# Folding hexacopter for inspecting structures

**Who needs it**
- Bridge authorities and grid operators, buying by tender. Their crews fly cameras and scanners: below the aircraft for decks and lines, on top for the undersides of spans.
- Crews travel by van and walk the last stretch, so the aircraft folds.

**Flight**
- Payload 6.8 kg, above or below. Take-off mass 13.6 kg, including payload and a 2.3 kg pair of battery packs.
- If one rotor stops at full mass, enough thrust must remain for a level descent.
- At full load, no more than a tenth of the rotors' shake reaches the payload.

**Size and carrying**
- Open: no more than 1,700 mm over the blade tips.
- Folded: within a 620 mm circle and 360 mm high, standing on its own gear.
- No more than 6 kg without packs and payload.
- A handle takes the full 13.6 kg with the load below.

**It must fit**
- Two six-cell lithium packs, 22.2 V, in parallel, with EC5 plugs. Each is up to 175 x 65 x 45 mm.
- Payload plates with four M3 threads on a 21 mm circle. Loads carried below bring their own landing legs.

**Use and upkeep**
- Unfolding and changing the payload need no tools.
- One forgotten fastening must not drop the payload.
- Tender rule: depot staff replace an arm with hand tools and no soldering.
- Works from -20 to 45 °C and survives a shower on the way home.

**Making it**
- 300 a year.
- The maker is a machining and moulding shop. It has no fibre lay-up, and assembly is by hand.

---

## What the brief loads

At 13.6 kg the aircraft weighs 133 N, so each rotor hovers at 22 N. If one rotor stops, the opposite one must idle to keep the aircraft level. The other four then carry 33 N each. I design for 41 N a rotor: 4 x 41 = 164 N, 23% above the weight.

The other cases are 6.8 kg on either mount, 133 N at the handle, and 3 g on the packs in a hard landing. The stresses these put on the mounts and the cage are not shown here and must be worked out before release.

## Getting 1.5 metres into a 620 mm circle

The motors stand on a 1,076 mm circle, 538 mm apart. Propellers of 457 mm leave 81 mm between neighbouring discs and measure 1,533 mm over the tips.

| Question | Taken | Set aside | Why it loses |
|---|---|---|---|
| Propeller | 457 mm | 381 mm | Ideal hover power goes as 1/diameter: 20% more |
| Folding | Sideways, over the next hub arm | Downwards | 326 mm of boom and 31 mm of pod below the hinge, with 160 mm of deck and handle above it, make 517 mm |
| Boom | S-bend rising 46 mm | Straight, at hub height | It runs into the next arm |
| Boom lock | Over-centre latch | Plain locking pin | 0.05 mm of play 27 mm from the hinge becomes 0.6 mm at the rotor |
| Payload mounts | Both on one isolated column | One soft mount above, one below | Two sets of isolators, and the packs' mass no longer helps |

Each boom turns 136.5° about a vertical pin. Folded, the pod centres lie 246 mm from the middle. With 31 mm of pod radius that makes 554 mm across. The raised tube clears the next arm's top plate by 8.5 mm, which leaves room for a sprung clip that holds it. The blades fold back along the boom into a foam protector.

The price is that the booms overlap. One cannot open alone; those ahead of it must swing out too.

## A hinge with no play left

The hub is two 2.5 mm plates, 40 mm apart. At the inner end of a hinge bracket, full thrust gives 41 N x 393 mm = 16 N m. Over 42.5 mm between plate centres that is 380 N of push in the top plate and pull in the lower one. The top plate is therefore aluminium, pocketed from below to a 0.6 mm skin. The lower plate is the lighter phenolic laminate.

The boom is a 30 x 1 mm tube. Where it leaves the root fitting, 41 N x 279 mm over a section modulus of 639 mm³ gives 18 MPa. Stiffness matters more than strength here.

Root fitting, lever, link and bracket form a four-bar linkage that locks just past centre. I estimate 800 N in the latch for 30 N at the finger tab. It pulls 23.5 mm from the hinge, and the stop post pushes back at about 15 mm, so the heel bears with roughly 1.2 kN. An eccentric lever pin with 0.4 mm of throw sets the tension and takes up wear.

## Thrust against motor

| For one rotor | Needed (estimated) | Motor gives |
|---|---|---|
| Hover, 22 N at 4,500 rpm | 0.53 N m | 0.53 N m lasting |
| Full thrust, 41 N at 6,100 rpm | 1.0 N m | 1.4 N m peak |

The motor is a bought 350 W outrunner kit, driving directly. Two 6 x 15 x 5 mm bearings carry the shaft. The drive board lies under the motor against the pod's roof, which cools it. Hover uses all of the lasting torque. That leaves no reserve: a larger motor and drive must hold 0.9 N m, so that four lift 0.9 x 22 / 0.53 x 4 = 149 N. The 6 kg limit leaves 0.65 kg at most for all six, with latch switches, plug-in fuses and thicker tubes. Grown in step with torque, the stators and magnets, now 134 g a motor, alone add 6 x 134 x (0.9 / 0.53 - 1) = 561 g, so that limit is in doubt.

## Keeping the shake from the load

The payload column passes through the hub and carries a quick release at each end. Column, packs and handle hang on 24 silicone rings in six cartridges. I estimate 45 N/mm for the set. With 9.6 kg on it, the natural frequency is √(45,000/9.6)/(2π) = 11 Hz, against 75 Hz at loaded hover. Without damping that passes about 1/46.

The column's head is 56 mm across and the lower receiver 41 mm, both wider than the hub's 38 mm hole, so hub and column stay together if the rings fail. A cam lever clamps each release, and a separate sprung pin drops into the adapter's groove.

With the load below, the packs lie on the deck between stops. With the load on top, they ride in the cage that is also the landing gear, and the handle comes off by four thumb screws.

Each load keeps its own adapter, as the cage needs the one it has. Two more come in the box, and each further load needs another. A wide plate on top would foul the deck stops, which stand 8 mm above the adapter's face. The box therefore also holds a turned aluminium spacer, 41 mm across and 10 mm thick, with the adapter's holes and four M3 x 20 screws.

## Current across a folding joint

Hover draws 1,970 W / 22.2 V = 89 A through two plugs rated at 120 A each. Two 3.2 mm supply leads and a 2.4 mm signal lead cross each hinge beside its pin and run up the tube. A split rubber bush grips them in the bracket. With the bush out, the 8.4 x 16 mm boom plug passes the 13 x 17 mm port.

The motor supply has no common fuse, since a blown one would drop the aircraft. The drives limit current instead. A short in the leads ahead of them could still start a fire, so each boom has its own 60 A fuse on the power board, above the 43 A that a drive takes at its peak; if one blows, only that rotor stops, provided the fuse can break the current that both packs drive into a short, and the flight controller rides out the dip in voltage. A short on the bench must show both. The fuses are soldered in, so a blown one is work for the maker, not the depot. Plug-in fuses within the depot's reach must replace them.

## What each piece is made of

At 300 aircraft a year, six-off pieces come to 1,800, enough for simple moulds. The larger metal pieces stay on the mills.

| Pieces | Material | Process | What it asks of the shape |
|---|---|---|---|
| Top plate, brackets, pods, caps | Aluminium 6061-T6 | Milled | Pockets with cutter-sized corners |
| Root fittings, latch levers and links, propeller bars, battery plate | Aluminium 7075-T6 | Milled; root sockets turned | Access from few sides |
| Lower plate, bay covers | Phenolic laminate | Routed | Flat outlines |
| Boom tubes | Aluminium 6061-T6 | Bent soft, then solution-treated and aged | One bend radius, straight ends |
| Hinge pins, lever pins, motor shafts | Stainless steel 420 | Turned, hardened, ground | Round seats |
| Side frames, clips, latch tabs, isolator shoes | PA6-GF30 | Moulded | Draft, even walls |
| Blades | PPS-GF40 | Moulded, one mould a hand | Parting along the twist |
| Cage legs, tray | Aluminium 6061-T6 | Laser-cut | Flat profiles |
| Boards | FR4 | Placed, soldered, coated | Sockets masked |

Motor kits, bearings, plugs, fuses, radios, O-rings, indexing plungers and screws are bought.

## Building it, and changing an arm

1. Screw the brackets and power board to the lower plate and slot in the side frames. Plug in the leads and close the electronics shell.
2. Pin on the latches and close the top plate.
3. Pin on the booms and set each latch by its eccentric.
4. Add the clips, isolated deck, column and handle.
5. Build the motors and pods and clamp them to the tubes. Build and balance the propellers on the bench, then screw them on.
6. Build the cage and clamp it to the lower release.

To change an arm, the depot takes out the bush, parts the plug, undoes the screws that hold the hinge pin and the lever pin, and draws both pins. The new arm's latch is then set by its eccentric. The top plate stays on.

## Verdicts

| Target | Verdict |
|---|---|
| 6.8 kg payload and 2.3 kg packs within 13.6 kg | Missed: about 14.1 kg estimated with the load below, and more with it on top |
| Level descent with one rotor stopped | Missed: thrust suffices, 164 N against 133 N, but 33 N a rotor takes about 0.8 N m (0.53 x 33 / 22), above the lasting torque, so only briefly; heading may drift; to be tested |
| A tenth of the shake | About 1/46 calculated; to be tested |
| 1,700 mm open | Met: 1,533 mm |
| 620 mm circle, 360 mm high | Met: 554 mm and 321 mm |
| 6 kg without packs and payload | Budget 4.85 kg, parts estimate 5.35 kg; in doubt once larger motors and thicker tubes are added; to be weighed |
| Handle takes 13.6 kg | Grip sees 8 MPa (133 N x 153 mm / 4 over 614 mm³); whole path to be proof-loaded |
| Packs | Met: 180 mm between deck stops, 46 mm of height between the cage's stops and the leg tops, and 143 mm between the legs for two packs' 130 mm |
| Payload plate | Met: the adapter fits, with four M3 screws on 21 mm; two for loads come in the box, with the spacer that lifts a wide plate 2 mm clear of the deck stops |
| No tools to unfold or change load | Met, as each load keeps its own adapter |
| One forgotten fastening | Missed: clamp and catch are separate, which is to be tested, but a boom latch left open could still down the aircraft with its load. Each needs a switch that blocks arming; where only a latch past centre presses it, and how its leads reach the flight controller, must be worked out |
| Arm changed without soldering | Met for the arm itself, but missed if a short in its leads has blown the fuse on the power board: a new fuse must be soldered in by the maker, until plug-in ones are designed in |
| -20 to 45 °C, a shower | Boards are coated, but the motors are open and there is no ingress rating; to be tested. Hover takes all the lasting torque, so motor and drive heat at 45 °C must be worked out first |
| 300 a year | The processes suit the numbers, but the hours of milling and hand assembly are still to be added up against what the shop has |

Metal booms and a metal top plate add to the mass, since the shop has no fibre lay-up. At full payload the 13.6 kg limit leaves about 1.8 kg for packs, and less with the load on top, when the cage flies too. Flying at 14.1 kg would ask about 5% more torque than the motors can hold. No cheap change sheds the excess, so I ask the buyer: may the larger motors lift 6 + 6.8 + 2.3 = 15.1 kg, or must the packs shrink, to 13.6 - 6.8 - 6 = 0.8 kg with the load on top? At 150 Wh/kg such packs hover for 0.8 x 150 / 1,970 = 0.06 h, under 4 minutes.

The booms' first modes are estimated at 54 Hz, close to the unladen hover speed, so they need a vibration run before release. Larger motors lower these modes, so the tube's wall must be worked out anew to keep them clear of every hover speed.

The model below does not yet have the larger motors and drives, the latch switches, the new tube walls, the plug-in fuses, or the box's two adapters and spacer. These, the open calculations and tests, and the buyer's answer hold up its release.

design.py (build123d, millimetres) builds the pieces and their assembly, and ends with product, the parts list, where each made piece names the folder of its shop programs. Its other words: bodies: what moves as one, the first standing still; joins: how the copies of a body hold; joints: a tree, each at 0 in the pose drawn; stops: copies that meet at the end of a range; loops: pins that close a linkage; followers: pushed along until they touch; cables: drawn only; order: each copy with the way it comes from, and how far; show: about six seconds of the product at work; limbs: a latch, tab or flap that bends as part of its piece; carries: the load of its use; yearly: how many are made in a year; spec: the ratings, loads, sizes and flows of such a product; drives: what moves each axis; tools: tool points with their payload; balances: it walks, flies, swims or balances. Part 1 of 4:

FILE: design.py
"""Heavy-lift folding hexacopter, folded for travel and standing on its battery cage."""

import math

from build123d import *


def sin(angle):
    return math.sin(math.radians(angle))


def cos(angle):
    return math.cos(math.radians(angle))


def polar(radius, angle):
    return radius * cos(angle), radius * sin(angle)


def turned(point, angle):
    x, y, *rest = point
    return x * cos(angle) - y * sin(angle), x * sin(angle) + y * cos(angle), *rest


def four(x, y):
    return [(x, y), (-x, y), (-x, -y), (x, -y)]


def ring(diameter, first=0):
    return [polar(diameter / 2, first + 90 * i) for i in range(4)]


def heading(a, b):
    return math.degrees(math.atan2(b[1] - a[1], b[0] - a[0]))


PITCH = {2: 0.4, 2.5: 0.45, 3: 0.5, 6: 1}  # ISO metric coarse
CLEAR = {2: 2.2, 2.5: 2.7, 3: 3.2}  # ISO 273 fine
SINK = {2: 4.5, 2.5: 5.6, 3: 6.72}  # for ISO 10642 heads
LEAD_IN, PRESS_NUT_HOLE = 0.3, 4.2  # the hole of an M3 press nut
BOOMS = range(6)
CORNERS = [60 * k for k in BOOMS]
SIDES = [30 + angle for angle in CORNERS]

# Hub: x runs out along an arm, z = 0 midway between the plates
HUB_Z, HUB_GAP, PLATE_T = 161, 40, 2.5
HUB_APOTHEM, ARM_W, ARM_FILLET, LOBE_R = 134, 34, 20, 5
HINGE, LINK_PIVOT = (211.5, -12), (204.5, 14)
COLUMN_GAP_D = 38  # smaller than the lower receiver, which so catches the hub if the isolators fail
BRACKET_SCREWS = [(149, -11.5), (149, 11.5), (194, -11.5)]
BRACKET_BACK, BRACKET_W, RAIL_T, BRACKET_WALL = 145, 31, 3, 1.2
BRACKET_POST, BRACKET_BOSS, BRACKET_TAP, BRACKET_NOTCH = 153, (189.5, 198, -7.5), 7, (160, 6.5, 3)
RAIL_WINDOW, POST_POCKET = (155.5, 182, -10, 9), (27, 20, 5)  # lightening; the window in the lower plate drains the wire bay
PORT_X = BRACKET_BACK + POST_POCKET[2]
SPOKE_POCKET, PLATE_SKIN = [(62, 1.5), (62, 9), (92, 15), (124, 19), (141, 11), (141, 1.5)], 0.6  # under the top plate, whose skin roofs the boom plugs and the shell's ports
BRACKET_LOBE_R, OPEN_STOP = LOBE_R - 0.5, (7, 0.5, 6)  # the post that the open boom bears on: length, and its two sides in y
OPEN_STOP_X, WIRE_LANE = LINK_PIVOT[0] + BRACKET_LOBE_R, -3.5  # its face; the wires pass between it and the hinge
WIRE_PORT, WIRE_PORT_R = (13, 17), 3.2  # with its bush out it passes the boom plug, so that a boom goes on and comes off with its leads
BOOM_WIRES = [(3.2, 3.4), (3.2, -3.4), (2.4, 0)]  # diameter and height of plus, minus and bus
FRAME_L, FRAME_DEPTH, FRAME_SETBACK, FRAME_RIB, FRAME_CROSS = 116, 5, 1.5, 2.5, 41
FRAME_TABS, FRAME_TAB = (-30, 30), (10, 2.5)
COVER_T, COVER_H, COVER_SCREWS, COVER_BOSS = 1.5, 34, four(22, 13.5), 3.5
GROMMET_X, GROMMET_HOLE, GROMMET, BAY_SOCKET_L = 26, (7, 13), (11, 17), 9
PLUG_Z, PLUG_BODY, PLUG_SCREW_X = (-5.6, 5.6), (21, 10), 14  # EC5 panel plugs
ANTENNA_HOLE, ANTENNA_HOLE_D, ANTENNA_D = (-116, -42), 3.2, 1.2
BOOM_PLUG, BOOM_PLUG_X = (8.4, 16, 24), 94  # within reach through the lower plate's windows
BOOM_PLUG_Z = (BOOM_PLUG[1] - HUB_GAP) / 2

# Boom: x runs out along the tube from the hinge pin
FOLD, MOTOR_CIRCLE, RISE = 136.5, 1076, 46
REACH = MOTOR_CIRCLE / 2 - HINGE[0]
TUBE_D, TUBE_WALL, BEND_R, BEND_ANGLE, BEND_START = 30, 1, 72, 32, 54
BEND_STRAIGHT = (RISE - 2 * BEND_R * (1 - cos(BEND_ANGLE))) / sin(BEND_ANGLE)
BEND_END = BEND_START + 2 * BEND_R * sin(BEND_ANGLE) + BEND_STRAIGHT * cos(BEND_ANGLE)
TUBE_START, TUBE_END = 21.5, REACH - 35
ROOT_L, ROOT_H, EAR_R, FORK_GAP, FORK_DEPTH = 47.5, 32.6, 4.8, 22, 6.5
ROOT_W, HEEL_X, LEVER_EAR = 2 * (EAR_R - HINGE[1]), OPEN_STOP_X - HINGE[0], (1.3, 12.3, 4.5)  # the flat heel meets the bracket's post; the ear clears the link by 0.5
ROOT_NOSE = [(16, ROOT_L), (18, 19), (20, 15), (24, 13)]  # radius, station
SOCKET_D, ROOT_BORE, ROOT_FLOOR = TUBE_D + 0.1, 28.5, FORK_DEPTH + 2.5
HINGE_PIN_D, HINGE_HEAD_D, BUSH_D, BUSH_L, BUSH_FLANGE = 5, 7, 7, 5, (9, 0.6)
HINGE_SLOT = (1, 1)  # a screwdriver holds the pin while its screw is tightened or undone
ROOT_DOWEL_AT, ROOT_DOWEL_L = 35, 6  # clocks the S-bend in the root fitting
POD_DOWEL_X, POD_DOWEL_L, DOWEL_NOTCH_D = -46, 32, 3.1  # lies across the tube at the pod's split, and sets the motor upright

# Latch: root, lever, link and bracket form a four-bar that locks just past centre. It pulls 23.5 mm from the hinge and the post pushes at 15, so
# 800 N press the heel on with 1230 N (21 MPa, with no sliding) and the hinge pin with 490 N: no pin is left with play. The pivots are greased
LEVER_PIN = (1, 12)  # on the root fitting
LINK_L, PIN_D, PIN_RUNNING, PIN_TIGHT = 29, 3, 3.05, 2.98
LATCH_SQUEEZE = 0.3  # the lever's offset web is the spring: at dead centre it gives so much and pulls 800 N, for 30 N at the tab
# The lever's pin is an eccentric, drawn in the middle of its throw. It is turned until the tab takes 30 N, and locked; wear is taken up likewise
ECCENTRIC_THROW, ECCENTRIC_D, ECCENTRIC_LANDS, ECCENTRIC_SLOT = 0.4, 4, (3, 5), (1, 1)
ECCENTRIC_AXIS, ECCENTRIC_LOCK_Z, ECCENTRIC_LOCK_L = (LEVER_PIN[0], LEVER_PIN[1] - ECCENTRIC_THROW), (ROOT_H + FORK_GAP) / 4, 3
LEVER_OPEN, PIN_PLAY = (HINGE[0] + LEVER_PIN[0], LEVER_PIN[1]), (PIN_RUNNING - PIN_D) / 2
LEVER_L = LINK_L + math.dist(LEVER_OPEN, LINK_PIVOT) - LATCH_SQUEEZE
LEVER_H, LEVER_NOSE_R, LEVER_WEB, LEVER_EYE_R, LEVER_EYE_H = 21.6, 4.2, (4.2, 7.2), 3, 16
LINK_H, LINK_R, LINK_BACK, LINK_POST_H, LINK_WINDOW = 27, 3.45, 1, 33.6, (4.5, 22)
LINK_SCREW_X, LINK_SCREW_L, LINK_SCREW_OUT, LINK_POCKET, LINK_POCKET_AT = 18, 5, 0.4, (4.5, 5, 1.5), (17.5, 7)  # the set screw sets how far past centre the latch goes
TAB_SCREWS, TAB_START, TAB_BEND, TAB_FLARE, TAB_L, TAB_H, TAB_T, TAB_RIM = (23, 29), 18, 38, 45, 22, 18, 2, 2

# Retention clip: x along its pivot, z = 0 on the top plate
CLIP_STATION, CLIP_L, CLIP_T, CLIP_H, CLIP_JOURNAL, CLIP_JOURNAL_D = 185, 22, 4.4, 21.5, 3.5, 4.2
CLIP_TIP_T, CLIP_TAPER_FROM = 2.6, 4
# The leaf presses with 17 N, and 40 N over the cam's corner (960 MPa): 50 N mm of detent before friction, 4 N at the fin's tip with it
LEAF_T, LEAF_TONGUE, LEAF_PRELOAD, CLIP_CAM, CLIP_CAM_R = 0.8, (0.5, 24.5, 8), 0.75, (1, 4), 0.6
CLIP_Z = LEAF_T + CLIP_T / 2 + 0.05
CLIP_BASE, CLIP_BASE_H, CLIP_SCREWS = (-5.5, 30.5, -10.5, 5.5), 5.5, [(18, -7.4), (27, -7.4)]

# Pod: z = 0 on the tube's axis, x outward
POD_D, POD_H, POD_WALL, POD_ROOF = 62, 16.7, 1.6, 2.7
NECK_L, NECK_W, NECK_BLEND, FACET, FACET_END = 85, 33, 12, 9, -37
CLAMP_SCREWS = [(x, y) for x in (-56, -79) for y in (-19, 19)]
LUG_R, LUG_H, CLAMP_GAP, TROUGH_FILLET, POD_TROUGH_END = 3.2, 4, 0.6, 4, -24
CAP_R, CAP_END, CAP_WALL = 16.3, -28.5, 2
SOCKET_Z, SOCKET_SLOT, SOCKET_SCREWS = -6.5, (8, 3.4), [(-6.5, -6.5), (6.5, -6.5), (0, -12)]
POD_POSTS, MOTOR_SCREWS = [(11, 22), (-17.5, 17.5), (-17.5, -17.5), (11, -22)], ring(25, 45)
PHASE_HOLES, PHASE_HOLE_D, LEAD_ROOM = [(-15, -8.5), (-15, 0), (-15, 8.5)], 4.4, (7, 2)
DRIVE_D, DRIVE_T, PAD_T, SPACER_L, POD_STUD = 56, 1.2, 0.3, 10, 4
DRIVE_Z = POD_H - POD_ROOF - PAD_T
DRIVE_SUPPLY, DRIVE_PORTS = [(-11.5, 18.5), (-11.5, -18.5)], {"bus": (15.5, -13.5), "light": (24.4, -0.6), "socket": (21, 7.8)}
DRIVE_CANS = [(0.7, 21), (0.7, -21)]  # the two link capacitors
COVER_RECESS, COVER_RECESS_DEPTH = [(-24, -9), (-11, -15), (-6, -27), (6.8, -27), (6.8, 27), (-6, 27), (-11, 15), (-24, 9)], 0.6  # makes room for them, and lightens
LIGHT_T, LIGHT_BACK, LIGHT_PORT = 1, 6, (12.5, 0)
LIGHT_Z = DRIVE_Z - DRIVE_T - SPACER_L
DOME_X, DOME, DOME_WALL, DOME_FLANGE = 19.5, (11, 17), 1.2, LIGHT_Z - LIGHT_T
POD_COVER_T, POD_BOSS_D, COVER_GAP = 1.7, 6.2, 0.3
SEALANT_X = (TUBE_END - REACH - 2, CAP_END + 2)  # from over the tube's end to beside the cover

# Motor: z = 0 on the pod. Stator 45 x 10 with 24 slots, 28 poles
MOTOR_D, BASE_H, BASE_FLOOR, BASE_WALL, FIN_T, FIN_TOPS = 54, 8.7, 4, (22.5, 24.5), 0.8, (3.1, 5.9, 8.7)
VENT_R, VENT_ANGLE = 25.4, 56
BASE_POCKET = (19, 230, 6, 2.5)  # lightening in the foot: radius, angle, width, depth
STATOR_D, STATOR_BORE, STATOR_Z, STATOR_H, STATOR_SHOULDER_D = 45, 18, 11, 10, 20
BEARING, BEARING_Z, BEARING_LAND_D = (6, 15, 5), (2.6, 16.5), 13.5  # 696ZZ
BEARING_SEAT_D, JOURNAL_D = BEARING[1] - 0.01, BEARING[0] - 0.012  # M7 and g5: the outer rings are pressed in, and the shaft slides through the inner ones
WAVE_D, WAVE_FREE, WAVE_FITTED = 8, 0.8, 0.6  # the spring washer that preloads both bearings
RING_Z, RING_H, RING_WALL, MAGNET_T, AIR_GAP = 9.3, 14.3, 2, 2.2, 0.3
BELL_TOP, BELL_HUB_D, BELL_HUB_T, BELL_RIM, BELL_SPIGOT, SPOKE_W = 32.6, 25, 5, 2, 1.5, 6
SHAFT_SEAT_D, SHAFT_HEAD, SHAFT_END, SHAFT_SHIM = 8, (10, 2), 0.4, (8, 0.5)
CIRCLIP_T, CIRCLIP_GROOVE = 0.7, (5.7, 0.8)  # DIN 471 for a 6 mm shaft
CIRCLIP_Z = BEARING_Z[0] - SHAFT_SHIM[1] - CIRCLIP_T

# Propeller, 18 x 6 inch: z = 0 on the bell
PROP_D, PROP_PITCH, PIVOT_SPAN = 457, 152, 60
BLADE_CAMBER = 0.045  # of the chord: 22 N at 4500 rpm and 0.53 N m, 41 N at 6100 rpm and 1 N m
BAR_T, BAR_END_R, BAR_WAIST, PROP_SCREWS, STRAP_WINDOW = 3, 6, (7.5, 6.5), ring(18, 45), (19, 3.2)
BLADE_ROOT_R, BLADE_ROOT_T, BLADE_NECK, SHIM_T, PIVOT_D, PEG_D, PEG_H = 8.5, 4, 14, 0.2, 6, 4.4, 4.1
BLADE_L = (PROP_D - PIVOT_SPAN) / 2
BLADE_TOE, PROP_SKEW, BUMPER_BORE, BUMPER_CORD, WASHER_T = 7, 2, 4, 3, 0.5
BUMPER = turned((-8, -BLADE_ROOT_R - BUMPER_BORE / 2 - BUMPER_CORD), BLADE_TOE)
PEGS = four(BUMPER[0], PIVOT_SPAN / 2 + BUMPER[1])
BLADE_ROWS = [  # station, leading edge, trailing edge, height of the leading edge, thickness, edge, share of full pitch
    (BLADE_NECK, BLADE_ROOT_R, -BLADE_ROOT_R, 0, BLADE_ROOT_T, BLADE_ROOT_T, 0),
    (22, 9.5, -10, 1, 4, 2.7, 0.3), (32, 12.5, -15, 2.8, 4, 1.3, 0.75), (44, 16, -21, 3.8, 3.7, 0.9, 0.95),
    (58, 18, -24, 4, 3.5, 0.8, 1), (76, 18.5, -24, 3.9, 3.1, 0.8, 1), (98, 17.5, -21.5, 3.7, 2.6, 0.8, 1),
    (122, 15.5, -18, 3.4, 2.1, 0.8, 1), (146, 13, -14.5, 3.1, 1.6, 0.8, 1), (166, 10.5, -11.5, 2.8, 1.3, 0.8, 1),
    (181, 8, -9, 2.5, 1, 0.8, 1), (192, 5, -6.5, 2.2, 0.9, 0.8, 1), (BLADE_L, 1, -3.5, 1.8, 0.85, 0.8, 1)]
FOAM_STATION, FOAM_T, FOAM_SQUEEZE = REACH - 150, 18, 1
FOAM_SLOT = (-21, 32, 56.2, 2)  # from, to, height, gap: half as high as the twisted blades, which it pinches

# Isolators, payload column and quick releases
# Each ring is stretched 47% between a fork's post and a hanger's, and pulls 29 N (shear modulus 1.5 MPa). The 24 give 45 N/mm: under 94 N of payload,
# packs and deck they sag 2.1 mm, bottom at 3 g, and bear 6 N m of tilt before the column meets the lower plate
ISOLATOR_R, ISOLATOR_GAP, SHOE_L, SHOE_T, TRACK_W, TRACK_PLAY = 73, 27, 9, 4, 28, 0.2
FORK_X, HANGER_X, POST_D, COLLAR_D, COLLAR_T, CORD_D = 22.5, 7, 6.5, 11.5, 1.2, 3.5
HANGER_FLANGE, POST_CORE = (1.8, 1.5), 1.8  # width and thickness of the flange, which the fork's posts pass, so that all four have 6.2 mm of travel; the posts are cored to an I
CORD_Z = [(ISOLATOR_GAP + SHOE_T + step * (CORD_D + COLLAR_T)) / 2 for step in (-1, 1)]
BARB, BARB_RAMP, BARB_AT, PINCH_L, PINCH_T, PINCH_BAND = 0.8, 3.5, 13.5, 21.5, 1.3, (-2.6, -0.8)  # the shoes' pinch latches
TRACK_END = ISOLATOR_R + BARB_AT + 3
DECK_Z = HUB_Z + HUB_GAP / 2 + PLATE_T + ISOLATOR_GAP
FLOAT = 4  # between the lower plate and the lower receiver; standing, the hub sinks 1 mm of it
COLUMN_FOOT = HUB_Z - HUB_GAP / 2 - PLATE_T - FLOAT
COLUMN_D, COLUMN_WAIST, COLUMN_BORE, COLUMN_FLANGE, COLUMN_SCREWS = 32, 21, 18, 7, ring(24.5, 45)
CUP_D, CUP_DEPTH, CUP_FLOOR, UPPER_TURN = 56, 5, 2, -45  # the column's head, in which the upper receiver is sunk below the packs
CUP_SCREWS, UPPER_SCREWS = [polar(25, angle) for angle in CORNERS], [turned(point, UPPER_TURN) for point in COLUMN_SCREWS]
RECEIVER_D, RECEIVER_H, RECEIVER_FLOOR, RECEIVER_BORE, RECEIVER_CUT, RECEIVER_SLIT = 41, 18, 3, 33, (8, 9.5), 2.5
DRAW_BOLT, RECEIVER_LUG = (24.5, (RECEIVER_CUT[1] + RECEIVER_H) / 2), (28.5, 6.6)
CAM_R, CAM_THROW, CAM_H, CAM_SLOT, BARREL_D = 4.8, 0.5, 8, (3.4, 1.5), 6
TAIL_ANGLE, TAIL_L, TAIL_T = 80, 26, 3.4  # the lever leaves the ring there, and a finger goes behind its tail
CATCH_Z, CATCH_ANGLE, CATCH_PIN_D, CATCH_BITE, CATCH_STROKE = 12.5, 255, 3, 1.2, 3  # an M6 indexing plunger
CATCH_THREAD_L, CATCH_BODY_L, CATCH_KNOB = 3.8, 7, (12, 7)
CAM_PIVOT = (DRAW_BOLT[0], RECEIVER_LUG[1] + CAM_R + CAM_THROW)
ADAPTER_FLANGE, ADAPTER_H, ADAPTER_RAMP, ADAPTER_POCKET, ADAPTER_SCREWS = 1.5, 14.5, 30, (27, 5), ring(21, 45)
RISER_D, RISER_H, RISER_LUG, RISER_EDGE, CABLE_WAY = 50, 19.5, (26.5, 7), 0.6, 13
GPS_AT, GPS_SIZE, GPS_EAR_T, GPS_SCREWS = (0, -133.5), (40, 24, 8), 1.5, [(-23.5, 9), (23.5, 9)]  # on the nose, far from the pack leads and between two arms

# Electronics in the hub. Every board is conformally coated, and so are the joints of the leads that are soldered to it
SHELL_APOTHEM, SHELL_H, SHELL_WALL, SHELL_SCREWS = 72, 35, 1.5, [polar(77, a) for a in (30, 150, 270)]
POWER_APOTHEM, POWER_T, POWER_BORE, HUB_STUD = 66, 1.6, 44, 5
CONTROL_AT, CONTROL_SIZE, CONTROL_T, CONTROL_HOLES = (0, -44), (56, 38), 1.2, four(15, 15)
POWER_HOLES = [(44, 25), (-44, 25), (-27, -22), (0, -58), (27, -22)]
# The flight controller floats on four damping balls, with a steel weight under it: 34 g on 0.8 N/mm ring at 24 Hz, and pass on
# a third of the frame's shaking at the lowest hover speed (53 Hz) and a sixth at full load (75 Hz). Its leads are limp silicone wire, left slack
DAMPER_D, DAMPER_H, DAMPER_NECK, DAMPER_LIP, DAMPER_BORE, CONTROL_WEIGHT = 8, 10, 4, (6, 1), 2.5, (20, 34, 4)
DAMPER_HOLES = [(x + CONTROL_AT[0], y + CONTROL_AT[1]) for x, y in CONTROL_HOLES]
BOOM_PADS, BOOM_PORT, PACK_PADS = [(65, 4), (65, -4)], (54, 0), [(18, 58), (6, 58), (-18, 58), (-6, 58)]  # plus, minus, plus, minus
BOOM_FUSE, BOOM_FUSE_AT = (11, 5, 5), (53, 6.5)  # ahead of each boom's plus pad
POWER_PORT, CONTROL_PORTS = (-42, -22), {"power": (-24.5, -6), "receiver": (-24.5, 11), "gps": (24.5, 10.5), "status": (24.5, -1), "radio": (24.5, -11.5)}
SERVICE_PORT, ACCESSORY_PORTS = (6.5, 15), [(30, 28), (20, 36), (-20, 36), (-30, 28)]

# Handle
HANDLE_Z, HANDLE_L, GRIP_D, GRIP_WALL = 307.5, 203, 25, 1.5
UPRIGHT_D, UPRIGHT_T, UPRIGHT_BOSS, UPRIGHT_WAIST, GRIP_SEAT, UPRIGHT_EDGE = 27, 9, 25, 22, 5, 0.6
UPRIGHT_FOOT, UPRIGHT_SCREW_Y, THUMB_HEAD, THUMB_L = (48, 5), 18.5, (12, 5), 12  # the handle comes off by hand for a load on top
DECK_TOP = DECK_Z + PLATE_T
ANCHOR_L, ANCHOR_H, ANCHOR_GAP, ANCHOR_WEB, ANCHOR_SCREW_Y, ANCHOR_TAP = 58, 18, 29, 3.5, 8, 8  # the strap anchors, on which the handle stands
UPRIGHT_X, UPRIGHT_H = (HANDLE_L - UPRIGHT_T) / 2, HANDLE_Z - DECK_TOP - ANCHOR_H

# With the load below, the packs lie on the battery plate: on four pads, between four stops, under two straps on anchors that stay on the plate
DECK_PAD, DECK_PAD_AT, DECK_STUD_H, DECK_STUD_TAP = (26, 10, 12), (37, 60), 13.5, 6.2
DECK_STOP, DECK_STOP_AT, DECK_STOP_SCREW = (20, 2, 16), (44, 92), 14

# Battery cage
CAGE_T, CAGE_FLUTE, LEG_Y, LEG_T, SKID, SKID_D, SKID_WALL = 6, 3.5, 78, 6, (91.5, 10.5), 12, 1.5
CAGE_Z = COLUMN_FOOT - RECEIVER_H - ADAPTER_FLANGE - RISER_H - CAGE_T
CAGE_WEB, CAGE_WEB_DROP = [(11, 28, 4), (34, 60)], 1.5
CAGE_SCREW_X, TRAY_SCREW_X, STUD, PINCH_Z = (61.7, 67.7), 77.5, (85, 37), 21.5
TRAY_Z, TRAY_T, STOP_SCREW_Y, STOP_Y, FOAM_PAD_T = 16, 4, 88, 97, 8
STOP_W, STOP_H, STOP_T, STOP_FOOT = 84, 19, 2.4, 2.5
FOOT_D, FOOT_CAP_D, FOOT_L, FOOT_SOCKET = 21, 17, 10, 7
STRAP_T, STRAP_W, STRAP_END, STRAP_PITCH, STRAP_SAG, STRAP_RIM, STUD_D, STUD_HEAD = 3, 14.5, -122, 8, 3, (1.4, 0.3), 5, (9, 1.2)
DECK_STRAP_X = UPRIGHT_X - STUD[0]  # on the anchors a strap hangs by its last hole
LEG_CHEVRON, LEG_GROOVE = [(87.5, 41), (84.5, 44.5), (80.5, 37), (81.5, 29.5)], (1, 0.3)

LOW, HIGH = (Align.CENTER, Align.CENTER, Align.MIN), (Align.CENTER, Align.CENTER, Align.MAX)


def belt(*circles):
    """The face inside a band led anticlockwise round circles (x, y, r); a negative r is a hollow."""
    ways = [heading(a, b) - math.degrees(math.acos((a[2] - b[2]) / math.dist(a[:2], b[:2]))) for a, b in zip(circles, circles[1:] + circles[:1])]
    on = lambda circle, way: Vector(*circle[:2]) + Vector(*polar(circle[2], way))
    edges = []
    for i, circle in enumerate(circles):
        before, after, following = ways[i - 1], ways[i], circles[(i + 1) % len(circles)]
        sweep = (after - before) % 360 if circle[2] > 0 else -((before - after) % 360)
        if circle[2]:
            edges.append(Edge.make_three_point_arc(on(circle, before), on(circle, before + sweep / 2), on(circle, after)))
        edges.append(Edge.make_line(on(circle, after), on(following, after)))
    return Face(Wire(edges))


def rounded(*corners):
    """A polygon of corners (x, y) or (x, y, radius)."""
    if sum(a[0] * b[1] - a[1] * b[0] for a, b in zip(corners, corners[1:] + corners[:1])) < 0:
        corners = corners[::-1]
    circles = []
    for i, (x, y, *radius) in enumerate(corners):
        way = heading(corners[i - 1], (x, y))
        bend = (heading((x, y), corners[(i + 1) % len(corners)]) - way + 180) % 360 - 180
        r = math.copysign(radius[0], bend) if radius else 0
        dx, dy = polar(r / cos(bend / 2), way + bend / 2 + 90)
        circles.append((x + dx, y + dy, r))
    return belt(*circles)


def both_sides(*half):
    """Corners of one half, followed by their mirror image in x."""
    return [*half, *((-x, *rest) for x, *rest in reversed(half) if x)]


def all_round(*quarter):
    """Corners of the first quadrant, mirrored into the other three."""
    top = both_sides(*quarter)
    return [*top, *((x, -y, *rest) for x, y, *rest in reversed(top) if y)]


def level(z, down=False):
    """A plane across the piece whose holes run down from z, or up from it."""
    return Plane((0, 0, z), (1, 0, 0), (0, 0, -1 if down else 1))


def holes(plane, points, d, depth, mouth=0):
    with Locations(plane), Locations(*points):
        Cylinder(d / 2, depth, align=HIGH, mode=Mode.SUBTRACT)
        if mouth:
            Cone(d / 2, mouth / 2, (mouth - d) / 2, align=HIGH, mode=Mode.SUBTRACT)


def tapped(plane, points, d, depth):
    """Blind tapped holes, drilled three pitches deeper."""
    holes(plane, points, d, depth)
    holes(plane, points, d - PITCH[d], depth + 3 * PITCH[d])


def spun(profile, mode=Mode.ADD, plane=Plane.XZ, axis=Axis.Z):
    """Revolves corners (radius, height)."""
    revolve(plane * rounded(*profile), axis, mode=mode)


def on_plane(place, points):
    return [tuple((place * Pos(*p)).position)[:2] for p in points]


def mirrored_y(points):
    return [(x, -y) for x, y in points]


# Places that follow from the sizes
FOLDED = Pos(*HINGE) * Rot(0, 0, -FOLD) * Pos(0, -HINGE[1])
CLIP_PLACE = Rot(0, 0, 60) * FOLDED * Pos(CLIP_STATION, 0) * Rot(0, 0, 90)  # under the boom of the next arm
CLIP_HOLES = on_plane(CLIP_PLACE, CLIP_SCREWS)
LEVER_AT = on_plane(FOLDED, [LEVER_PIN])[0]


def link_angle(lever_pin):
    """Where the link points for a place of the root's pin."""
    span = math.dist(lever_pin, LINK_PIVOT)
    return heading(LINK_PIVOT, lever_pin) + math.degrees(math.acos((LINK_L**2 + span**2 - LEVER_L**2) / (2 * LINK_L * span)))


LINK_ANGLE = link_angle(LEVER_AT)
PAST_CENTRE = math.degrees((LEVER_WEB[0] - LINK_R) / (LINK_L - LINK_WINDOW[0])) * LEVER_L / (LEVER_L - LINK_L)  # where the web lands on the link's back
LATCHED = round(heading(LINK_PIVOT, LEVER_OPEN) + 180 + PAST_CENTRE - LINK_ANGLE, 1)
CATCH_PLACE = Rot(0, 0, CATCH_ANGLE) * Pos(RECEIVER_D / 2, 0, CATCH_Z) * Rot(0, 90, 0)
ECCENTRIC_LOCK = Pos(*ECCENTRIC_AXIS, ECCENTRIC_LOCK_Z) * Rot(-90, 0, 0) * Pos(0, 0, ECCENTRIC_LANDS[1] / 2 + ECCENTRIC_LOCK_L)
KNEE_AT = on_plane(Pos(*LINK_PIVOT), [polar(LINK_L, LINK_ANGLE)])[0]
FOLD_STOP = HINGE[0] - (EAR_R + (BRACKET_W / 2 + HINGE[1]) * -cos(FOLD)) / sin(FOLD) - 0.05
FRAME_FACE = HUB_APOTHEM - FRAME_SETBACK


# ---------------------------------------------------------------- hub

PLATE_SCREWS, HINGE_HOLES = ([turned(point, angle) for angle in CORNERS for point in points] for points in (BRACKET_SCREWS, [HINGE]))


def chassis_sketch():
    fillet_y = ARM_W / 2 + ARM_FILLET
    fillet_x = (HUB_APOTHEM + ARM_FILLET - fillet_y * sin(30)) / cos(30)
    tip = [(*HINGE, LOBE_R), (HINGE[0] + 2.5, 2, -LOBE_R - 1), (*LINK_PIVOT, LOBE_R)]  # two lobes and the hollow between them
    arm = [(fillet_x, -fillet_y, -ARM_FILLET), *tip, (fillet_x, fillet_y, -ARM_FILLET)]
    with BuildSketch() as sketch:
        add(belt(*(turned(circle, angle) for angle in CORNERS for circle in arm)))
        Circle(COLUMN_GAP_D / 2, mode=Mode.SUBTRACT)
        with PolarLocations(FRAME_FACE - FRAME_DEPTH + FRAME_TAB[1] / 2, 6, 30):
            with Locations(*[(0, y) for y in FRAME_TABS]):
                SlotOverall(FRAME_TAB[0] + 3, FRAME_TAB[1] + 0.2, 90, mode=Mode.SUBTRACT)
    return sketch.sketch


def rail_window():
    x0, x1, y0, y1 = RAIL_WINDOW
    return rounded((x0, y0, 5.5), (x1, y0, 5.5), (x1, y1, 5.5), (x0, y1, 5.5))


def make_lower_plate():
    with BuildPart() as plate:
        extrude(chassis_sketch(), PLATE_T)
        with BuildSketch():
            with PolarLocations(0, 6, 30):
                add(rounded((86, -28, 6), (117, -40, 6), (117, 40, 6), (86, 28, 6)))
            with PolarLocations(0, 6):
                add(rail_window())
        extrude(amount=PLATE_T, mode=Mode.SUBTRACT)
        holes(level(0, True), mirrored_y(PLATE_SCREWS + HINGE_HOLES), CLEAR[3], PLATE_T, SINK[3])
        holes(level(PLATE_T), POWER_HOLES, CLEAR[2.5], PLATE_T)
        holes(level(PLATE_T), [ANTENNA_HOLE], ANTENNA_HOLE_D, PLATE_T)
        holes(level(PLATE_T), SHELL_SCREWS, PRESS_NUT_HOLE, PLATE_T)
    return plate.part


def track_sketch():
    """The slot that an isolator shoe slides along, with the notches that its barbs click into."""
    start, notch, half = ISOLATOR_R - SHOE_L, ISOLATOR_R + BARB_AT + TRACK_PLAY, TRACK_W / 2
    with BuildSketch() as sketch:
        add(rounded((start, -half), (TRACK_END + 2, -half), (TRACK_END + 2, half), (start, half)))
        with Locations((notch - 2.5, 0)):
            RectangleRounded(5, TRACK_W + 4, 1.1)
        with Locations((start + 1, half - 1), (start + 1, 1 - half)):
            Circle(1.6)
    return sketch.sketch


def make_top_plate():
    start, end, width = LEAF_TONGUE
    with BuildPart() as plate:
        extrude(chassis_sketch(), PLATE_T)
        with BuildSketch():
            with PolarLocations(0, 6, 30):
                add(track_sketch())
                add(rounded((TRACK_END, -27, 5), (121, -40, 5), (121, 40, 5), (TRACK_END, 27, 5)))
                add(rounded((24, 0, 4), (56, -18, 4), (56, 18, 4)))
            with Locations(*[Rot(0, 0, angle) * CLIP_PLACE * Pos((start + end - 1) / 2, 0) for angle in CORNERS]):
                RectangleRounded(end - start + 1, width + 1, 1.6)
        extrude(amount=PLATE_T, mode=Mode.SUBTRACT)
        with BuildSketch():
            with PolarLocations(0, 6):
                for corners in (SPOKE_POCKET, mirrored_y(SPOKE_POCKET)):
                    add(rounded(*((x, y, 3.2) for x, y in corners)))
        extrude(amount=PLATE_T - PLATE_SKIN, mode=Mode.SUBTRACT)
        holes(level(PLATE_T), [turned(p, angle) for angle in CORNERS for p in CLIP_HOLES], CLEAR[2.5], PLATE_T)
        holes(level(PLATE_T), on_plane(Pos(*GPS_AT), GPS_SCREWS), 2.5, PLATE_T)
        holes(level(PLATE_T), PLATE_SCREWS, CLEAR[3], PLATE_T, SINK[3])
        holes(level(PLATE_T), HINGE_HOLES, HINGE_HEAD_D + 0.2, PLATE_T)
    return plate.part


def make_hinge_bracket():
    half, top, inside = BRACKET_W / 2, HUB_GAP / 2, HUB_GAP / 2 - RAIL_T
    boss_back, boss_front, boss_y = BRACKET_BOSS
    stop_l, stop_near, stop_far = OPEN_STOP
    side = lambda y: Plane((0, y, 0), (1, 0, 0), (0, -1, 0))
    with BuildPart() as bracket:
        with BuildSketch():
            add(belt((BRACKET_BACK + 1, half - 1, 1), (BRACKET_BACK + 1, 1 - half, 1), (FOLD_STOP + 4, -half - 3, -3),
                     (*HINGE, BRACKET_LOBE_R), (OPEN_STOP_X + 5.5, -2.3, -5.5), (*LINK_PIVOT, BRACKET_LOBE_R), (LINK_PIVOT[0] - 9, half + 3, -3)))
            add(rail_window(), mode=Mode.SUBTRACT)
        extrude(amount=top, both=True)
        with BuildSketch(level(-top)):  # the notch in the lower rail
            with Locations((BRACKET_NOTCH[0], half)):
                RectangleRounded(BRACKET_NOTCH[1], 2 * BRACKET_NOTCH[2], 1.6)
        extrude(amount=top, mode=Mode.SUBTRACT)
        with BuildSketch(side(BRACKET_WALL - half)):  # the wire bay, open to the latch side
            with Locations(((BRACKET_POST + boss_back) / 2, 0)):
                RectangleRounded(boss_back - BRACKET_POST, 2 * inside, 4.5)
        extrude(amount=-2 * half, mode=Mode.SUBTRACT)
        with BuildSketch(side(boss_y)):
            with Locations(((BRACKET_POST + OPEN_STOP_X - stop_l) / 2, 0)):
                RectangleRounded(OPEN_STOP_X - stop_l - BRACKET_POST, 2 * inside, 4.5)
        extrude(amount=-2 * half, mode=Mode.SUBTRACT)
        with BuildSketch(side(stop_far)):  # room for the link, beside the post
            with Locations((BRACKET_POST + 40, 0)):
                RectangleRounded(80, 2 * inside, 4.5)
        extrude(amount=-2 * half, mode=Mode.SUBTRACT)
        with BuildSketch(side(-2 * half)):  # the fork's mouth, with the stop that the folded root lies against
            add(rounded((boss_front - 1, inside, 4.1), (boss_front - 1, 10, 4.1), (FOLD_STOP, 5, 2), (FOLD_STOP, -5, 2),
                        (boss_front - 1, -10, 4.1), (boss_front - 1, -inside, 4.1), (230, -inside), (230, inside)))
        extrude(amount=-2 * half - stop_near, mode=Mode.SUBTRACT)
        with BuildSketch(Plane.YZ.offset(BRACKET_BACK)):
            RectangleRounded(*POST_POCKET[:2], 3.2)
        extrude(amount=POST_POCKET[2], mode=Mode.SUBTRACT)
        with BuildSketch(Plane.YZ.offset(BRACKET_BACK)):
            RectangleRounded(*WIRE_PORT, WIRE_PORT_R)
        extrude(amount=BRACKET_POST - BRACKET_BACK + 1, mode=Mode.SUBTRACT)
        tapped(level(top), BRACKET_SCREWS, 3, BRACKET_TAP)
        tapped(level(-top, True), mirrored_y(BRACKET_SCREWS), 3, BRACKET_TAP)
        holes(level(top), CLIP_HOLES, 2.5, RAIL_T + 1)
        holes(level(top), [HINGE], HINGE_PIN_D, HUB_GAP, HINGE_PIN_D + 2 * LEAD_IN)
        holes(level(top), [LINK_PIVOT], PIN_TIGHT, HUB_GAP, PIN_TIGHT + 2 * LEAD_IN)
    return bracket.part


def cover_outline(less):
    """The bay cover's pointed outline, which follows the inner diagonals of the side frame."""
    tip, h = FRAME_CROSS - FRAME_RIB * 0.75 - less * math.sqrt(2), COVER_H / 2 - less
    return rounded(*all_round((tip, 0, 2), (tip - h * 0.85, h, 2)))


def make_side_frame():
    """z = 0 is the inner face."""
    inner, run = HUB_GAP / 2 - 3.5, FRAME_L / 2 - FRAME_RIB - FRAME_CROSS
    with BuildPart() as frame:
        with BuildSketch():
            Rectangle(FRAME_L, HUB_GAP)
            add(cover_outline(1.5), mode=Mode.SUBTRACT)
            for way in (1, -1):
                with Locations((way * FRAME_CROSS, 0)):
                    add(rounded((way * 1.8, 0, 1.5), (way * run, -15, 1.5), (way * run, 15, 1.5)), mode=Mode.SUBTRACT)
                    for up in (1, -1):
                        add(rounded((0, up * 2, 1.5), (12.3, up * inner, 1.5), (-12.3, up * inner, 1.5)), mode=Mode.SUBTRACT)
        extrude(amount=FRAME_DEPTH, taper=0.6)
        with BuildSketch():
            with Locations(*[(x, 0) for x in FRAME_TABS]):
                Rectangle(FRAME_TAB[0], HUB_GAP + 2 * PLATE_T - 0.4)
                Rectangle(FRAME_TAB[0], HUB_GAP - 2, mode=Mode.SUBTRACT)
        extrude(amount=FRAME_TAB[1])
        with BuildSketch(mode=Mode.PRIVATE) as bosses:
            with Locations(*COVER_SCREWS):
                Circle(2.8)
        extrude(bosses.sketch, FRAME_DEPTH - COVER_T, taper=0.6)
        extrude(bosses.sketch, -COVER_BOSS, taper=0.6)
        extrude(Pos(0, 0, FRAME_DEPTH - COVER_T) * cover_outline(-0.15), COVER_T, mode=Mode.SUBTRACT)
        holes(level(FRAME_DEPTH), COVER_SCREWS, 1.7, FRAME_DEPTH + COVER_BOSS)
    return frame.part


def make_bay_cover():
    with BuildPart() as cover:
        with BuildSketch():
            add(cover_outline(0))
            with Locations((GROMMET_X, 0), (-GROMMET_X, 0)):
                SlotOverall(GROMMET_HOLE[1], GROMMET_HOLE[0], 90, mode=Mode.SUBTRACT)
        extrude(amount=COVER_T)
        holes(level(COVER_T), COVER_SCREWS, 2.4, COVER_T)
    return cover.part


def make_plug_cover():
    with BuildPart() as cover:
        add(make_bay_cover())
        with BuildSketch():
            RectangleRounded(PLUG_BODY[0] + 0.4, PLUG_BODY[1] + 2 * PLUG_Z[1] + 0.4, 2)
        extrude(amount=COVER_T, mode=Mode.SUBTRACT)
        holes(level(COVER_T), four(PLUG_SCREW_X, PLUG_Z[1]), CLEAR[2.5], COVER_T)
    return cover.part


def shell_body(less):
    """The outside of the electronics shell, or with less the room inside it; the chimney lets the payload column through."""
    with BuildPart() as body:
        with BuildSketch() as plan:
            RegularPolygon(SHELL_APOTHEM - less, 6, major_radius=False)
            fillet(plan.vertices(), 24 - less)
        extrude(amount=SHELL_H - less, taper=3)
        fillet(body.faces().sort_by(Axis.Z)[-1].edges(), 4 - less)
        Cone(COLUMN_GAP_D / 2 + less, COLUMN_GAP_D / 2 + 1.5 + less, SHELL_H, align=LOW, mode=Mode.SUBTRACT)
    return body.part


def make_shell():
    with BuildPart() as shell:
        add(shell_body(0))
        with BuildSketch():
            for x, y in SHELL_SCREWS:
                with Locations(Pos(x, y) * Rot(0, 0, heading((0, 0), (x, y))) * Pos(-2, 0)):
                    SlotOverall(14, 10)
        extrude(amount=2)
        add(shell_body(SHELL_WALL), mode=Mode.SUBTRACT)
        holes(level(2), SHELL_SCREWS, CLEAR[3], 2)
        for angle, width in [*((angle, 8) for angle in CORNERS), (SIDES[1], 23)]:  # ports for the boom looms and the pack leads
            port = Rot(0, 0, angle) * Plane.YZ.offset(SHELL_APOTHEM - 12).location * rounded(*both_sides((width + 1.5, -1), (width, 28, 4)))
            extrude(port, 30, mode=Mode.SUBTRACT)
    return shell.part


def make_power_board():
    with BuildPart() as board:
        with BuildSketch() as plan:
            RegularPolygon(POWER_APOTHEM, 6, major_radius=False)
            fillet(plan.vertices(), 20)
            Circle(POWER_BORE / 2, mode=Mode.SUBTRACT)
        extrude(amount=POWER_T)
        holes(level(POWER_T), POWER_HOLES, CLEAR[2.5], POWER_T)
        holes(level(POWER_T), DAMPER_HOLES, DAMPER_NECK, POWER_T)
        holes(level(POWER_T), PACK_PADS, 4.4, POWER_T)
        holes(level(POWER_T), [turned(pad, angle) for angle in CORNERS for pad in BOOM_PADS], 3, POWER_T)
    return board.part


def make_flight_controller():
    with BuildPart() as board:
        with BuildSketch():
            RectangleRounded(*CONTROL_SIZE, 3)
        extrude(amount=CONTROL_T)
        holes(level(CONTROL_T), CONTROL_HOLES, DAMPER_NECK, CONTROL_T)
    return board.part


def make_controller_weight():
    with BuildPart() as weight:
        Box(*CONTROL_WEIGHT)
    return weight.part


# ---------------------------------------------------------------- boom, hinge and latch

def root_outline():
    return belt((0, HINGE[1], EAR_R), (ROOT_L, -ROOT_W / 2, 0), (ROOT_L, ROOT_W / 2, 0), LEVER_EAR, (HEEL_X - 5.5, 8.5, -5.5), (HEEL_X - 5.5, -5.4, -5.5))


def make_root_fitting():
    with BuildPart() as root:
        extrude(root_outline(), ROOT_H / 2, both=True)
        with Locations((FORK_DEPTH - 10, 0)):
            Box(20, ROOT_W + 2, FORK_GAP, mode=Mode.SUBTRACT)
        along = Plane((0, 0, 0), (0, 1, 0), (0, 0, -1))
        spun([*ROOT_NOSE, (ROOT_NOSE[-1][0], ROOT_L)], Mode.SUBTRACT, along, Axis.X)
        holes(Plane.YZ.offset(ROOT_L), [(0, 0)], SOCKET_D, ROOT_L - TUBE_START, SOCKET_D + 2 * LEAD_IN)
        holes(Plane.YZ.offset(ROOT_L), [(0, 0)], ROOT_BORE, ROOT_L - ROOT_FLOOR)
        holes(Plane.YZ.offset(ROOT_L), [(0, 0)], FORK_GAP - 2, ROOT_L - FORK_DEPTH)
        holes(level(ROOT_H / 2), [(0, HINGE[1])], BUSH_D, ROOT_H, BUSH_D + 2 * LEAD_IN)
        lower, upper = (land + 2 * PIN_PLAY for land in ECCENTRIC_LANDS)
        holes(level(ROOT_H / 2), [ECCENTRIC_AXIS], lower, ROOT_H)
        holes(level(ROOT_H / 2), [ECCENTRIC_AXIS], upper, ROOT_H / 2, upper + 2 * LEAD_IN)
        holes(Plane(ECCENTRIC_LOCK), [(0, 0)], 3, ROOT_W / 2 - ECCENTRIC_AXIS[1])
        holes(level(-ROOT_H / 2, True), [(ROOT_DOWEL_AT, 0)], PIN_TIGHT, ROOT_DOWEL_L)
    return root.part


def tube_path():
    """The boom's centre line: level, up through an S-bend, level again."""
    with BuildLine(Plane.XZ) as path:
        lead = Line((TUBE_START, 0), (BEND_START, 0))
        up = JernArc(lead @ 1, lead % 1, BEND_R, BEND_ANGLE)
        ramp = PolarLine(up @ 1, BEND_STRAIGHT, BEND_ANGLE)
        over = JernArc(ramp @ 1, ramp % 1, BEND_R, -BEND_ANGLE)
        Line(over @ 1, (TUBE_END, RISE))
    return path.wire()


def make_boom_tube():
    with BuildPart() as tube:
        with BuildSketch(Plane.YZ.offset(TUBE_START)):
            Circle(TUBE_D / 2)
            Circle(TUBE_D / 2 - TUBE_WALL, mode=Mode.SUBTRACT)
        sweep(path=tube_path())
        holes(level(-TUBE_D / 2, True), [(ROOT_DOWEL_AT, 0)], PIN_RUNNING, ROOT_DOWEL_L)
        holes(Plane.XZ.offset(TUBE_D / 2), [(REACH + POD_DOWEL_X, RISE)], PIN_TIGHT, TUBE_D)
    return tube.part


PIN_R, HINGE_PIN_L = HINGE_PIN_D / 2 - 0.02, HUB_GAP + PLATE_T
HINGE_PIN = [(PIN_R - LEAD_IN, 0), (PIN_R, LEAD_IN), (PIN_R, HUB_GAP), (HINGE_HEAD_D / 2, HUB_GAP), (HINGE_HEAD_D / 2, HINGE_PIN_L)]


def make_hinge_pin():
    """Its head sits on the bracket, so that the top plate lifts off with the booms in place."""
    with BuildPart() as pin:
        spun([(0, 0), *HINGE_PIN, (0, HINGE_PIN_L)])
        tapped(level(0, True), [(0, 0)], 3, BRACKET_TAP)
        with Locations((0, 0, HINGE_PIN_L)):
            Box(2 * HINGE_HEAD_D, *HINGE_SLOT, align=HIGH, mode=Mode.SUBTRACT)
    return pin.part


def make_eccentric_pin():
    """z is the axis of its journal; the lands in the root's ears stand off it by the throw."""
    with BuildPart() as pin:
        Cylinder(ECCENTRIC_D / 2, FORK_GAP)
        for land, up in zip(ECCENTRIC_LANDS, (-1, 1)):
            with Locations((0, -ECCENTRIC_THROW, up * ECCENTRIC_LOCK_Z)):
                Cylinder(land / 2, (ROOT_H - FORK_GAP) / 2)
        with Locations((0, -ECCENTRIC_THROW, ROOT_H / 2)):  # for a screwdriver
            Box(2 * ECCENTRIC_D, *ECCENTRIC_SLOT, align=HIGH, mode=Mode.SUBTRACT)
    return pin.part


def make_latch_lever():
    """x runs from the root's pin to the link's; the web passes round the link's pivot."""
    inner, outer = LEVER_WEB
    with BuildPart() as lever:
        with BuildSketch():
            add(belt((0, 0, LEVER_NOSE_R), (7, 4 - outer, 4), (LEVER_L + 1, 1 - outer, 1), (LEVER_L + 2, -inner, 0), (LEVER_L - LINK_L, 3.7 - inner, -3.7)))
        extrude(amount=LEVER_H / 2, both=True)
        with BuildSketch():
            add(belt((LEVER_L, 0, LEVER_EYE_R), (LEVER_L - LEVER_EYE_R - 1.7, 1.6 - inner, -1.6), (LEVER_L - 6, -inner - 1, 0), (LEVER_L + 2, -inner - 1, 0)))
        extrude(amount=LEVER_EYE_H / 2, both=True)
        holes(level(LEVER_H / 2), [(PIN_PLAY, 0)], ECCENTRIC_D + 2 * PIN_PLAY, LEVER_H)  # both set in, so that the play is taken up when it pulls
        holes(level(LEVER_H / 2), [(LEVER_L - PIN_PLAY, 0)], PIN_RUNNING, LEVER_H)
        holes(Plane.XZ.offset(outer), [(x, 0) for x in TAB_SCREWS], 2, outer)
    return lever.part


def make_latch_link():
    """x runs from the bracket's pin to the lever's; the posts locate it between the rails."""
    with BuildPart() as link:
        with BuildSketch():
            add(belt((0, 0, LINK_R), (LINK_L, 0, LINK_R), (LINK_L - 6, LINK_BACK + 2, -2), (6, LINK_BACK + 2, -2)))
        extrude(amount=LINK_H / 2, both=True)
        Cylinder(LINK_R, LINK_POST_H)
        with BuildSketch(Plane.XZ):
            with Locations((LINK_WINDOW[0] - 10, 0)):
                RectangleRounded(20, LINK_WINDOW[1], 2.2)
            with Locations((LINK_L + 2.5, 0)):
                RectangleRounded(20, LEVER_EYE_H + 0.4, 2.2)
        extrude(amount=2 * LINK_R, both=True, mode=Mode.SUBTRACT)
        with BuildSketch(Plane.XZ.offset(-LINK_BACK)):
            with Locations(LINK_POCKET_AT, *mirrored_y([LINK_POCKET_AT])):
                RectangleRounded(*LINK_POCKET[:2], 1.1)
        extrude(amount=LINK_POCKET[2], mode=Mode.SUBTRACT)
        holes(Plane.XZ.offset(LINK_R), [(LINK_SCREW_X, 0)], 3, 2 * LINK_R)
        holes(level(LINK_POST_H / 2), [(-PIN_PLAY, 0)], PIN_RUNNING, LINK_POST_H)
        holes(level(LINK_POST_H / 2), [(LINK_L, 0)], PIN_TIGHT, LINK_POST_H)
    return link.part


def tab_line(lift, start=TAB_START, length=TAB_L):
    """The tab's section at a height above its seat: along the lever, then flaring out."""
    knee = (TAB_BEND - lift * math.tan(math.radians(TAB_FLARE / 2)), lift)
    end = TAB_BEND + length * cos(TAB_FLARE)
    return [(start, lift), knee, (end, lift + (end - knee[0]) * math.tan(math.radians(TAB_FLARE)))]

def make_latch_tab():
    """z = 0 is its seat on the lever."""
    end, half = tab_line(0)[2][0], TAB_H / 2
    with BuildPart() as tab:
        extrude(rounded((TAB_START, -half, 1.5), (end, 0.6 - half, 3), (end, half - 0.6, 3), (TAB_START, half, 1.5)), 20, taper=1)
        extrude(Plane.XZ * rounded(*tab_line(0, 0, 30), *tab_line(TAB_T + TAB_RIM, 0, 30)[::-1]), half, both=True, mode=Mode.INTERSECT)
        extrude(Plane.XZ * rounded(*tab_line(TAB_T, 0, TAB_L - 4.5), *tab_line(6, 0, TAB_L - 4.4)[::-1]), half - 3.2, both=True, mode=Mode.SUBTRACT)
        with BuildSketch(level(-1)):
            with Locations((TAB_BEND + 1.5, 0)):
                RectangleRounded(3.5, 9, 0.6)
        extrude(amount=10, taper=-1, mode=Mode.SUBTRACT)
        with BuildSketch(Plane.XZ):  # finger ribs
            with Locations(Pos(TAB_BEND, 0) * Rot(0, 0, TAB_FLARE)), Locations(*[(7.5 + 2.2 * i, 0) for i in range(5)]):
                add(rounded((-0.9, 0.1), (0, -0.4), (0.9, 0.1)))
        extrude(amount=half - 3, both=True)
        holes(level(TAB_T), [(x, 0) for x in TAB_SCREWS], CLEAR[2], TAB_T, SINK[2])
    return tab.part


def make_retention_clip():
    """x is the pivot; the fin stands along y, and its hollow follows the boom."""
    r, tube_y = CLIP_T / 2, RISE - HUB_GAP / 2 - PLATE_T - CLIP_Z
    with BuildPart() as clip:
        with BuildSketch():
            add(rounded((0, 0), (CLIP_L, 0), (CLIP_L - 2, CLIP_H - CLIP_Z, 1.5), (10, CLIP_H - CLIP_Z), (0, 4)))
            with Locations((0, tube_y)):
                Circle(TUBE_D / 2 + 0.5, mode=Mode.SUBTRACT)
        extrude(amount=r, both=True)
        section = rounded((0, -r), (CLIP_TAPER_FROM, -r), (CLIP_H - CLIP_Z, -CLIP_TIP_T / 2), (CLIP_H - CLIP_Z, CLIP_TIP_T / 2), (CLIP_TAPER_FROM, r), (0, r))
        extrude(Plane.YZ * section, CLIP_L, mode=Mode.INTERSECT)
        with Locations((CLIP_L / 2, 0)):
            Cylinder(r, CLIP_L, rotation=(0, 90, 0))
            Cylinder(CLIP_JOURNAL_D / 2, CLIP_L + 2 * CLIP_JOURNAL, rotation=(0, 90, 0))
        lift = CLIP_Z - LEAF_T + LEAF_PRELOAD
        cam = rounded((0, 0), (-lift, 0), (-lift, -lift, CLIP_CAM_R), (0, -lift))  # its corner presses the leaf down between the two detents
        extrude(Plane.YZ.offset(CLIP_CAM[0]) * cam, CLIP_CAM[1] - CLIP_CAM[0])
    return clip.part


def clip_base_outline():
    x0, x1, y0, y1 = CLIP_BASE
    with BuildSketch() as sketch:
        add(rounded((x0, y0, 3), (x1, y0, 3), (x1, y1, 1.5), (x0, y1, 1.5)))
        with Locations(*CLIP_SCREWS):
            Circle(CLEAR[2.5] / 2, mode=Mode.SUBTRACT)
    return sketch.sketch


def make_clip_base():
    back = CLIP_T / 2 + 0.05
    with BuildPart() as base:
        extrude(clip_base_outline(), CLIP_BASE_H)
        with BuildSketch():
            add(rounded((-1, -back, 1.5), (CLIP_L + 1, -back, 1.5), (CLIP_L + 1, 8), (-1, 8)))
        extrude(amount=CLIP_BASE_H, mode=Mode.SUBTRACT)
        with BuildSketch():
            with Locations((CLIP_L / 2, 0)):
                RectangleRounded(CLIP_L + 2 * CLIP_JOURNAL + 1.6, 2 * back, 1.5)
            with Locations((sum(CLIP_CAM) / 2, 0)):  # room for the cam
                RectangleRounded(CLIP_CAM[1] - CLIP_CAM[0] + 3, 2 * back + 2.2, 1.5)
        extrude(amount=back + CLIP_JOURNAL_D / 2, mode=Mode.SUBTRACT)
    return base.part


def make_detent_leaf():
    """Drawn flat; fitted, the clip's cam bends its tongue down by the preload"""
    start, end, width = LEAF_TONGUE
    with BuildPart() as leaf:
        with BuildSketch():
            add(clip_base_outline())
            add(rounded((end, width / 2, 0.4), (start, width / 2, 0.5), (start, -width / 2, 0.5), (end, -width / 2, 0.4), (end, -width / 2 - 1, 0.4),
                        (0, -width / 2 - 1, 0.5), (0, 8), (end, 8)), mode=Mode.SUBTRACT)
        extrude(amount=LEAF_T)
    return leaf.part


# ---------------------------------------------------------------- pod and motor

def trough(end):
    """The seat of the boom tube, rounded at its blind end."""
    with BuildPart() as seat:
        spun([(0, -NECK_L - 5), (TUBE_D / 2, -NECK_L - 5), (TUBE_D / 2, end, TROUGH_FILLET), (0, end)], plane=Plane((0, 0, 0), (0, 1, 0), (0, 0, -1)), axis=Axis.X)
    return seat.part


def lug_sketch():
    with BuildSketch() as sketch:
        with Locations(*[(x, 0) for x, y in CLAMP_SCREWS if y > 0]):
            SlotOverall(2 * (CLAMP_SCREWS[1][1] + LUG_R), 2 * LUG_R, 90)
    return sketch.sketch


def make_pod():
    half = NECK_W / 2
    blend_x = -math.sqrt((POD_D / 2 + NECK_BLEND + 0.01) ** 2 - (half + NECK_BLEND) ** 2)
    with BuildPart() as pod:
        extrude(belt((0, 0, POD_D / 2), (blend_x, half + NECK_BLEND, -NECK_BLEND), (-NECK_L, half, 0), (-NECK_L, -half, 0), (blend_x, -half - NECK_BLEND, -NECK_BLEND)), POD_H)
        extrude(lug_sketch(), LUG_H)
        for y in (half + 0.5, -half - 0.5):  # facets along the neck, running out into the drum
            depth = FACET + 0.5
            extrude(Plane.YZ.offset(FACET_END) * rounded((y, POD_H - depth), (y + depth, POD_H), (y - depth, POD_H)), -NECK_L, dir=(1, 0, 0), mode=Mode.SUBTRACT)
            with Locations((FACET_END, y, POD_H)):
                Cone(0, depth, depth, align=HIGH, mode=Mode.SUBTRACT)
        Cylinder(POD_D / 2 - POD_WALL, POD_H - POD_ROOF, align=LOW, mode=Mode.SUBTRACT)
        add(trough(POD_TROUGH_END), mode=Mode.SUBTRACT)
        holes(level(LUG_H), CLAMP_SCREWS, CLEAR[2.5], LUG_H)
        holes(Plane.XZ.offset(half), [(POD_DOWEL_X, 0)], DOWEL_NOTCH_D, NECK_W)
        holes(level(POD_H), POD_POSTS, 2.5, POD_ROOF)
        holes(level(POD_H), PHASE_HOLES, PHASE_HOLE_D, POD_ROOF)
        holes(level(POD_H - POD_ROOF, True), DRIVE_SUPPLY, *LEAD_ROOM)  # room for the ends of the supply leads
        holes(level(POD_H - POD_ROOF, True), MOTOR_SCREWS, CLEAR[3], POD_ROOF, SINK[3])
    return pod.part


def make_clamp_cap():
    face = Plane.YZ.offset(CAP_END)
    with BuildPart() as cap:
        with BuildSketch(face):
            Circle(CAP_R)
        extrude(amount=-NECK_L - CAP_END)
        split(bisect_by=level(-CLAMP_GAP), keep=Keep.BOTTOM)
        extrude(Pos(0, 0, -CLAMP_GAP) * lug_sketch(), -LUG_H)
        add(trough(CAP_END - CAP_WALL), mode=Mode.SUBTRACT)
        holes(level(0), CLAMP_SCREWS, 2.5, LUG_H + CLAMP_GAP)
        holes(Plane.XZ.offset(CAP_R), [(POD_DOWEL_X, -CLAMP_GAP / 2)], DOWEL_NOTCH_D, 2 * CAP_R)  # deeper, so that the cap closes on the tube
        with BuildSketch(face):
            with Locations((0, SOCKET_Z)):
                SlotOverall(*SOCKET_SLOT)
        extrude(amount=-CAP_WALL - 1, mode=Mode.SUBTRACT)
        holes(face, SOCKET_SCREWS, 2, CAP_WALL + 2)
    return cap.part


def make_pod_cover():
    """z = 0 is the face against the pod. Its two outer bosses bear on the light board and draw off its heat."""
    with BuildPart() as cover:
        with BuildSketch() as plan:
            Circle(POD_D / 2)
            split(bisect_by=Plane.YZ.offset(CAP_END + COVER_GAP))
            with Locations((DOME_X, 0)):
                Ellipse(DOME[0] + 0.2, DOME[1] + 0.2, mode=Mode.SUBTRACT)
            add(rounded((DOME_X + 4, -14), (POD_D / 2 + 2, -22), (POD_D / 2 + 2, 22), (DOME_X + 4, 14)), mode=Mode.SUBTRACT)
        extrude(amount=-POD_COVER_T)
        with BuildSketch():  # the lip that centres it in the pod
            Circle(POD_D / 2 - POD_WALL - 0.15)
            Circle(POD_D / 2 - POD_WALL - 1.2, mode=Mode.SUBTRACT)
            with Locations((LIGHT_BACK - 1, 0)):
                Rectangle(16, POD_D, align=(Align.MAX, Align.CENTER), mode=Mode.INTERSECT)
        extrude(amount=1.2)
        for x, y in POD_POSTS:
            with Locations((x, y)):
                Cylinder(POD_BOSS_D / 2, DOME_FLANGE if x > 0 else LIGHT_Z, align=LOW)
        extrude(rounded(*((x, y, 4.1) for x, y in COVER_RECESS)), COVER_RECESS_DEPTH, dir=(0, 0, -1), mode=Mode.SUBTRACT)
        holes(level(LIGHT_Z), POD_POSTS, CLEAR[2.5], LIGHT_Z + POD_COVER_T)
    return cover.part


def dome_body(less):
    with BuildPart() as ball:
        with BuildSketch() as half:
            with Locations((DOME_X, 0)):
                Ellipse(DOME[0] - less, DOME[1] - less)
            split(bisect_by=Plane.YZ.offset(DOME_X))
        revolve(half.sketch, Axis((DOME_X, 0, 0), (0, 1, 0)), 180)
    return ball.part
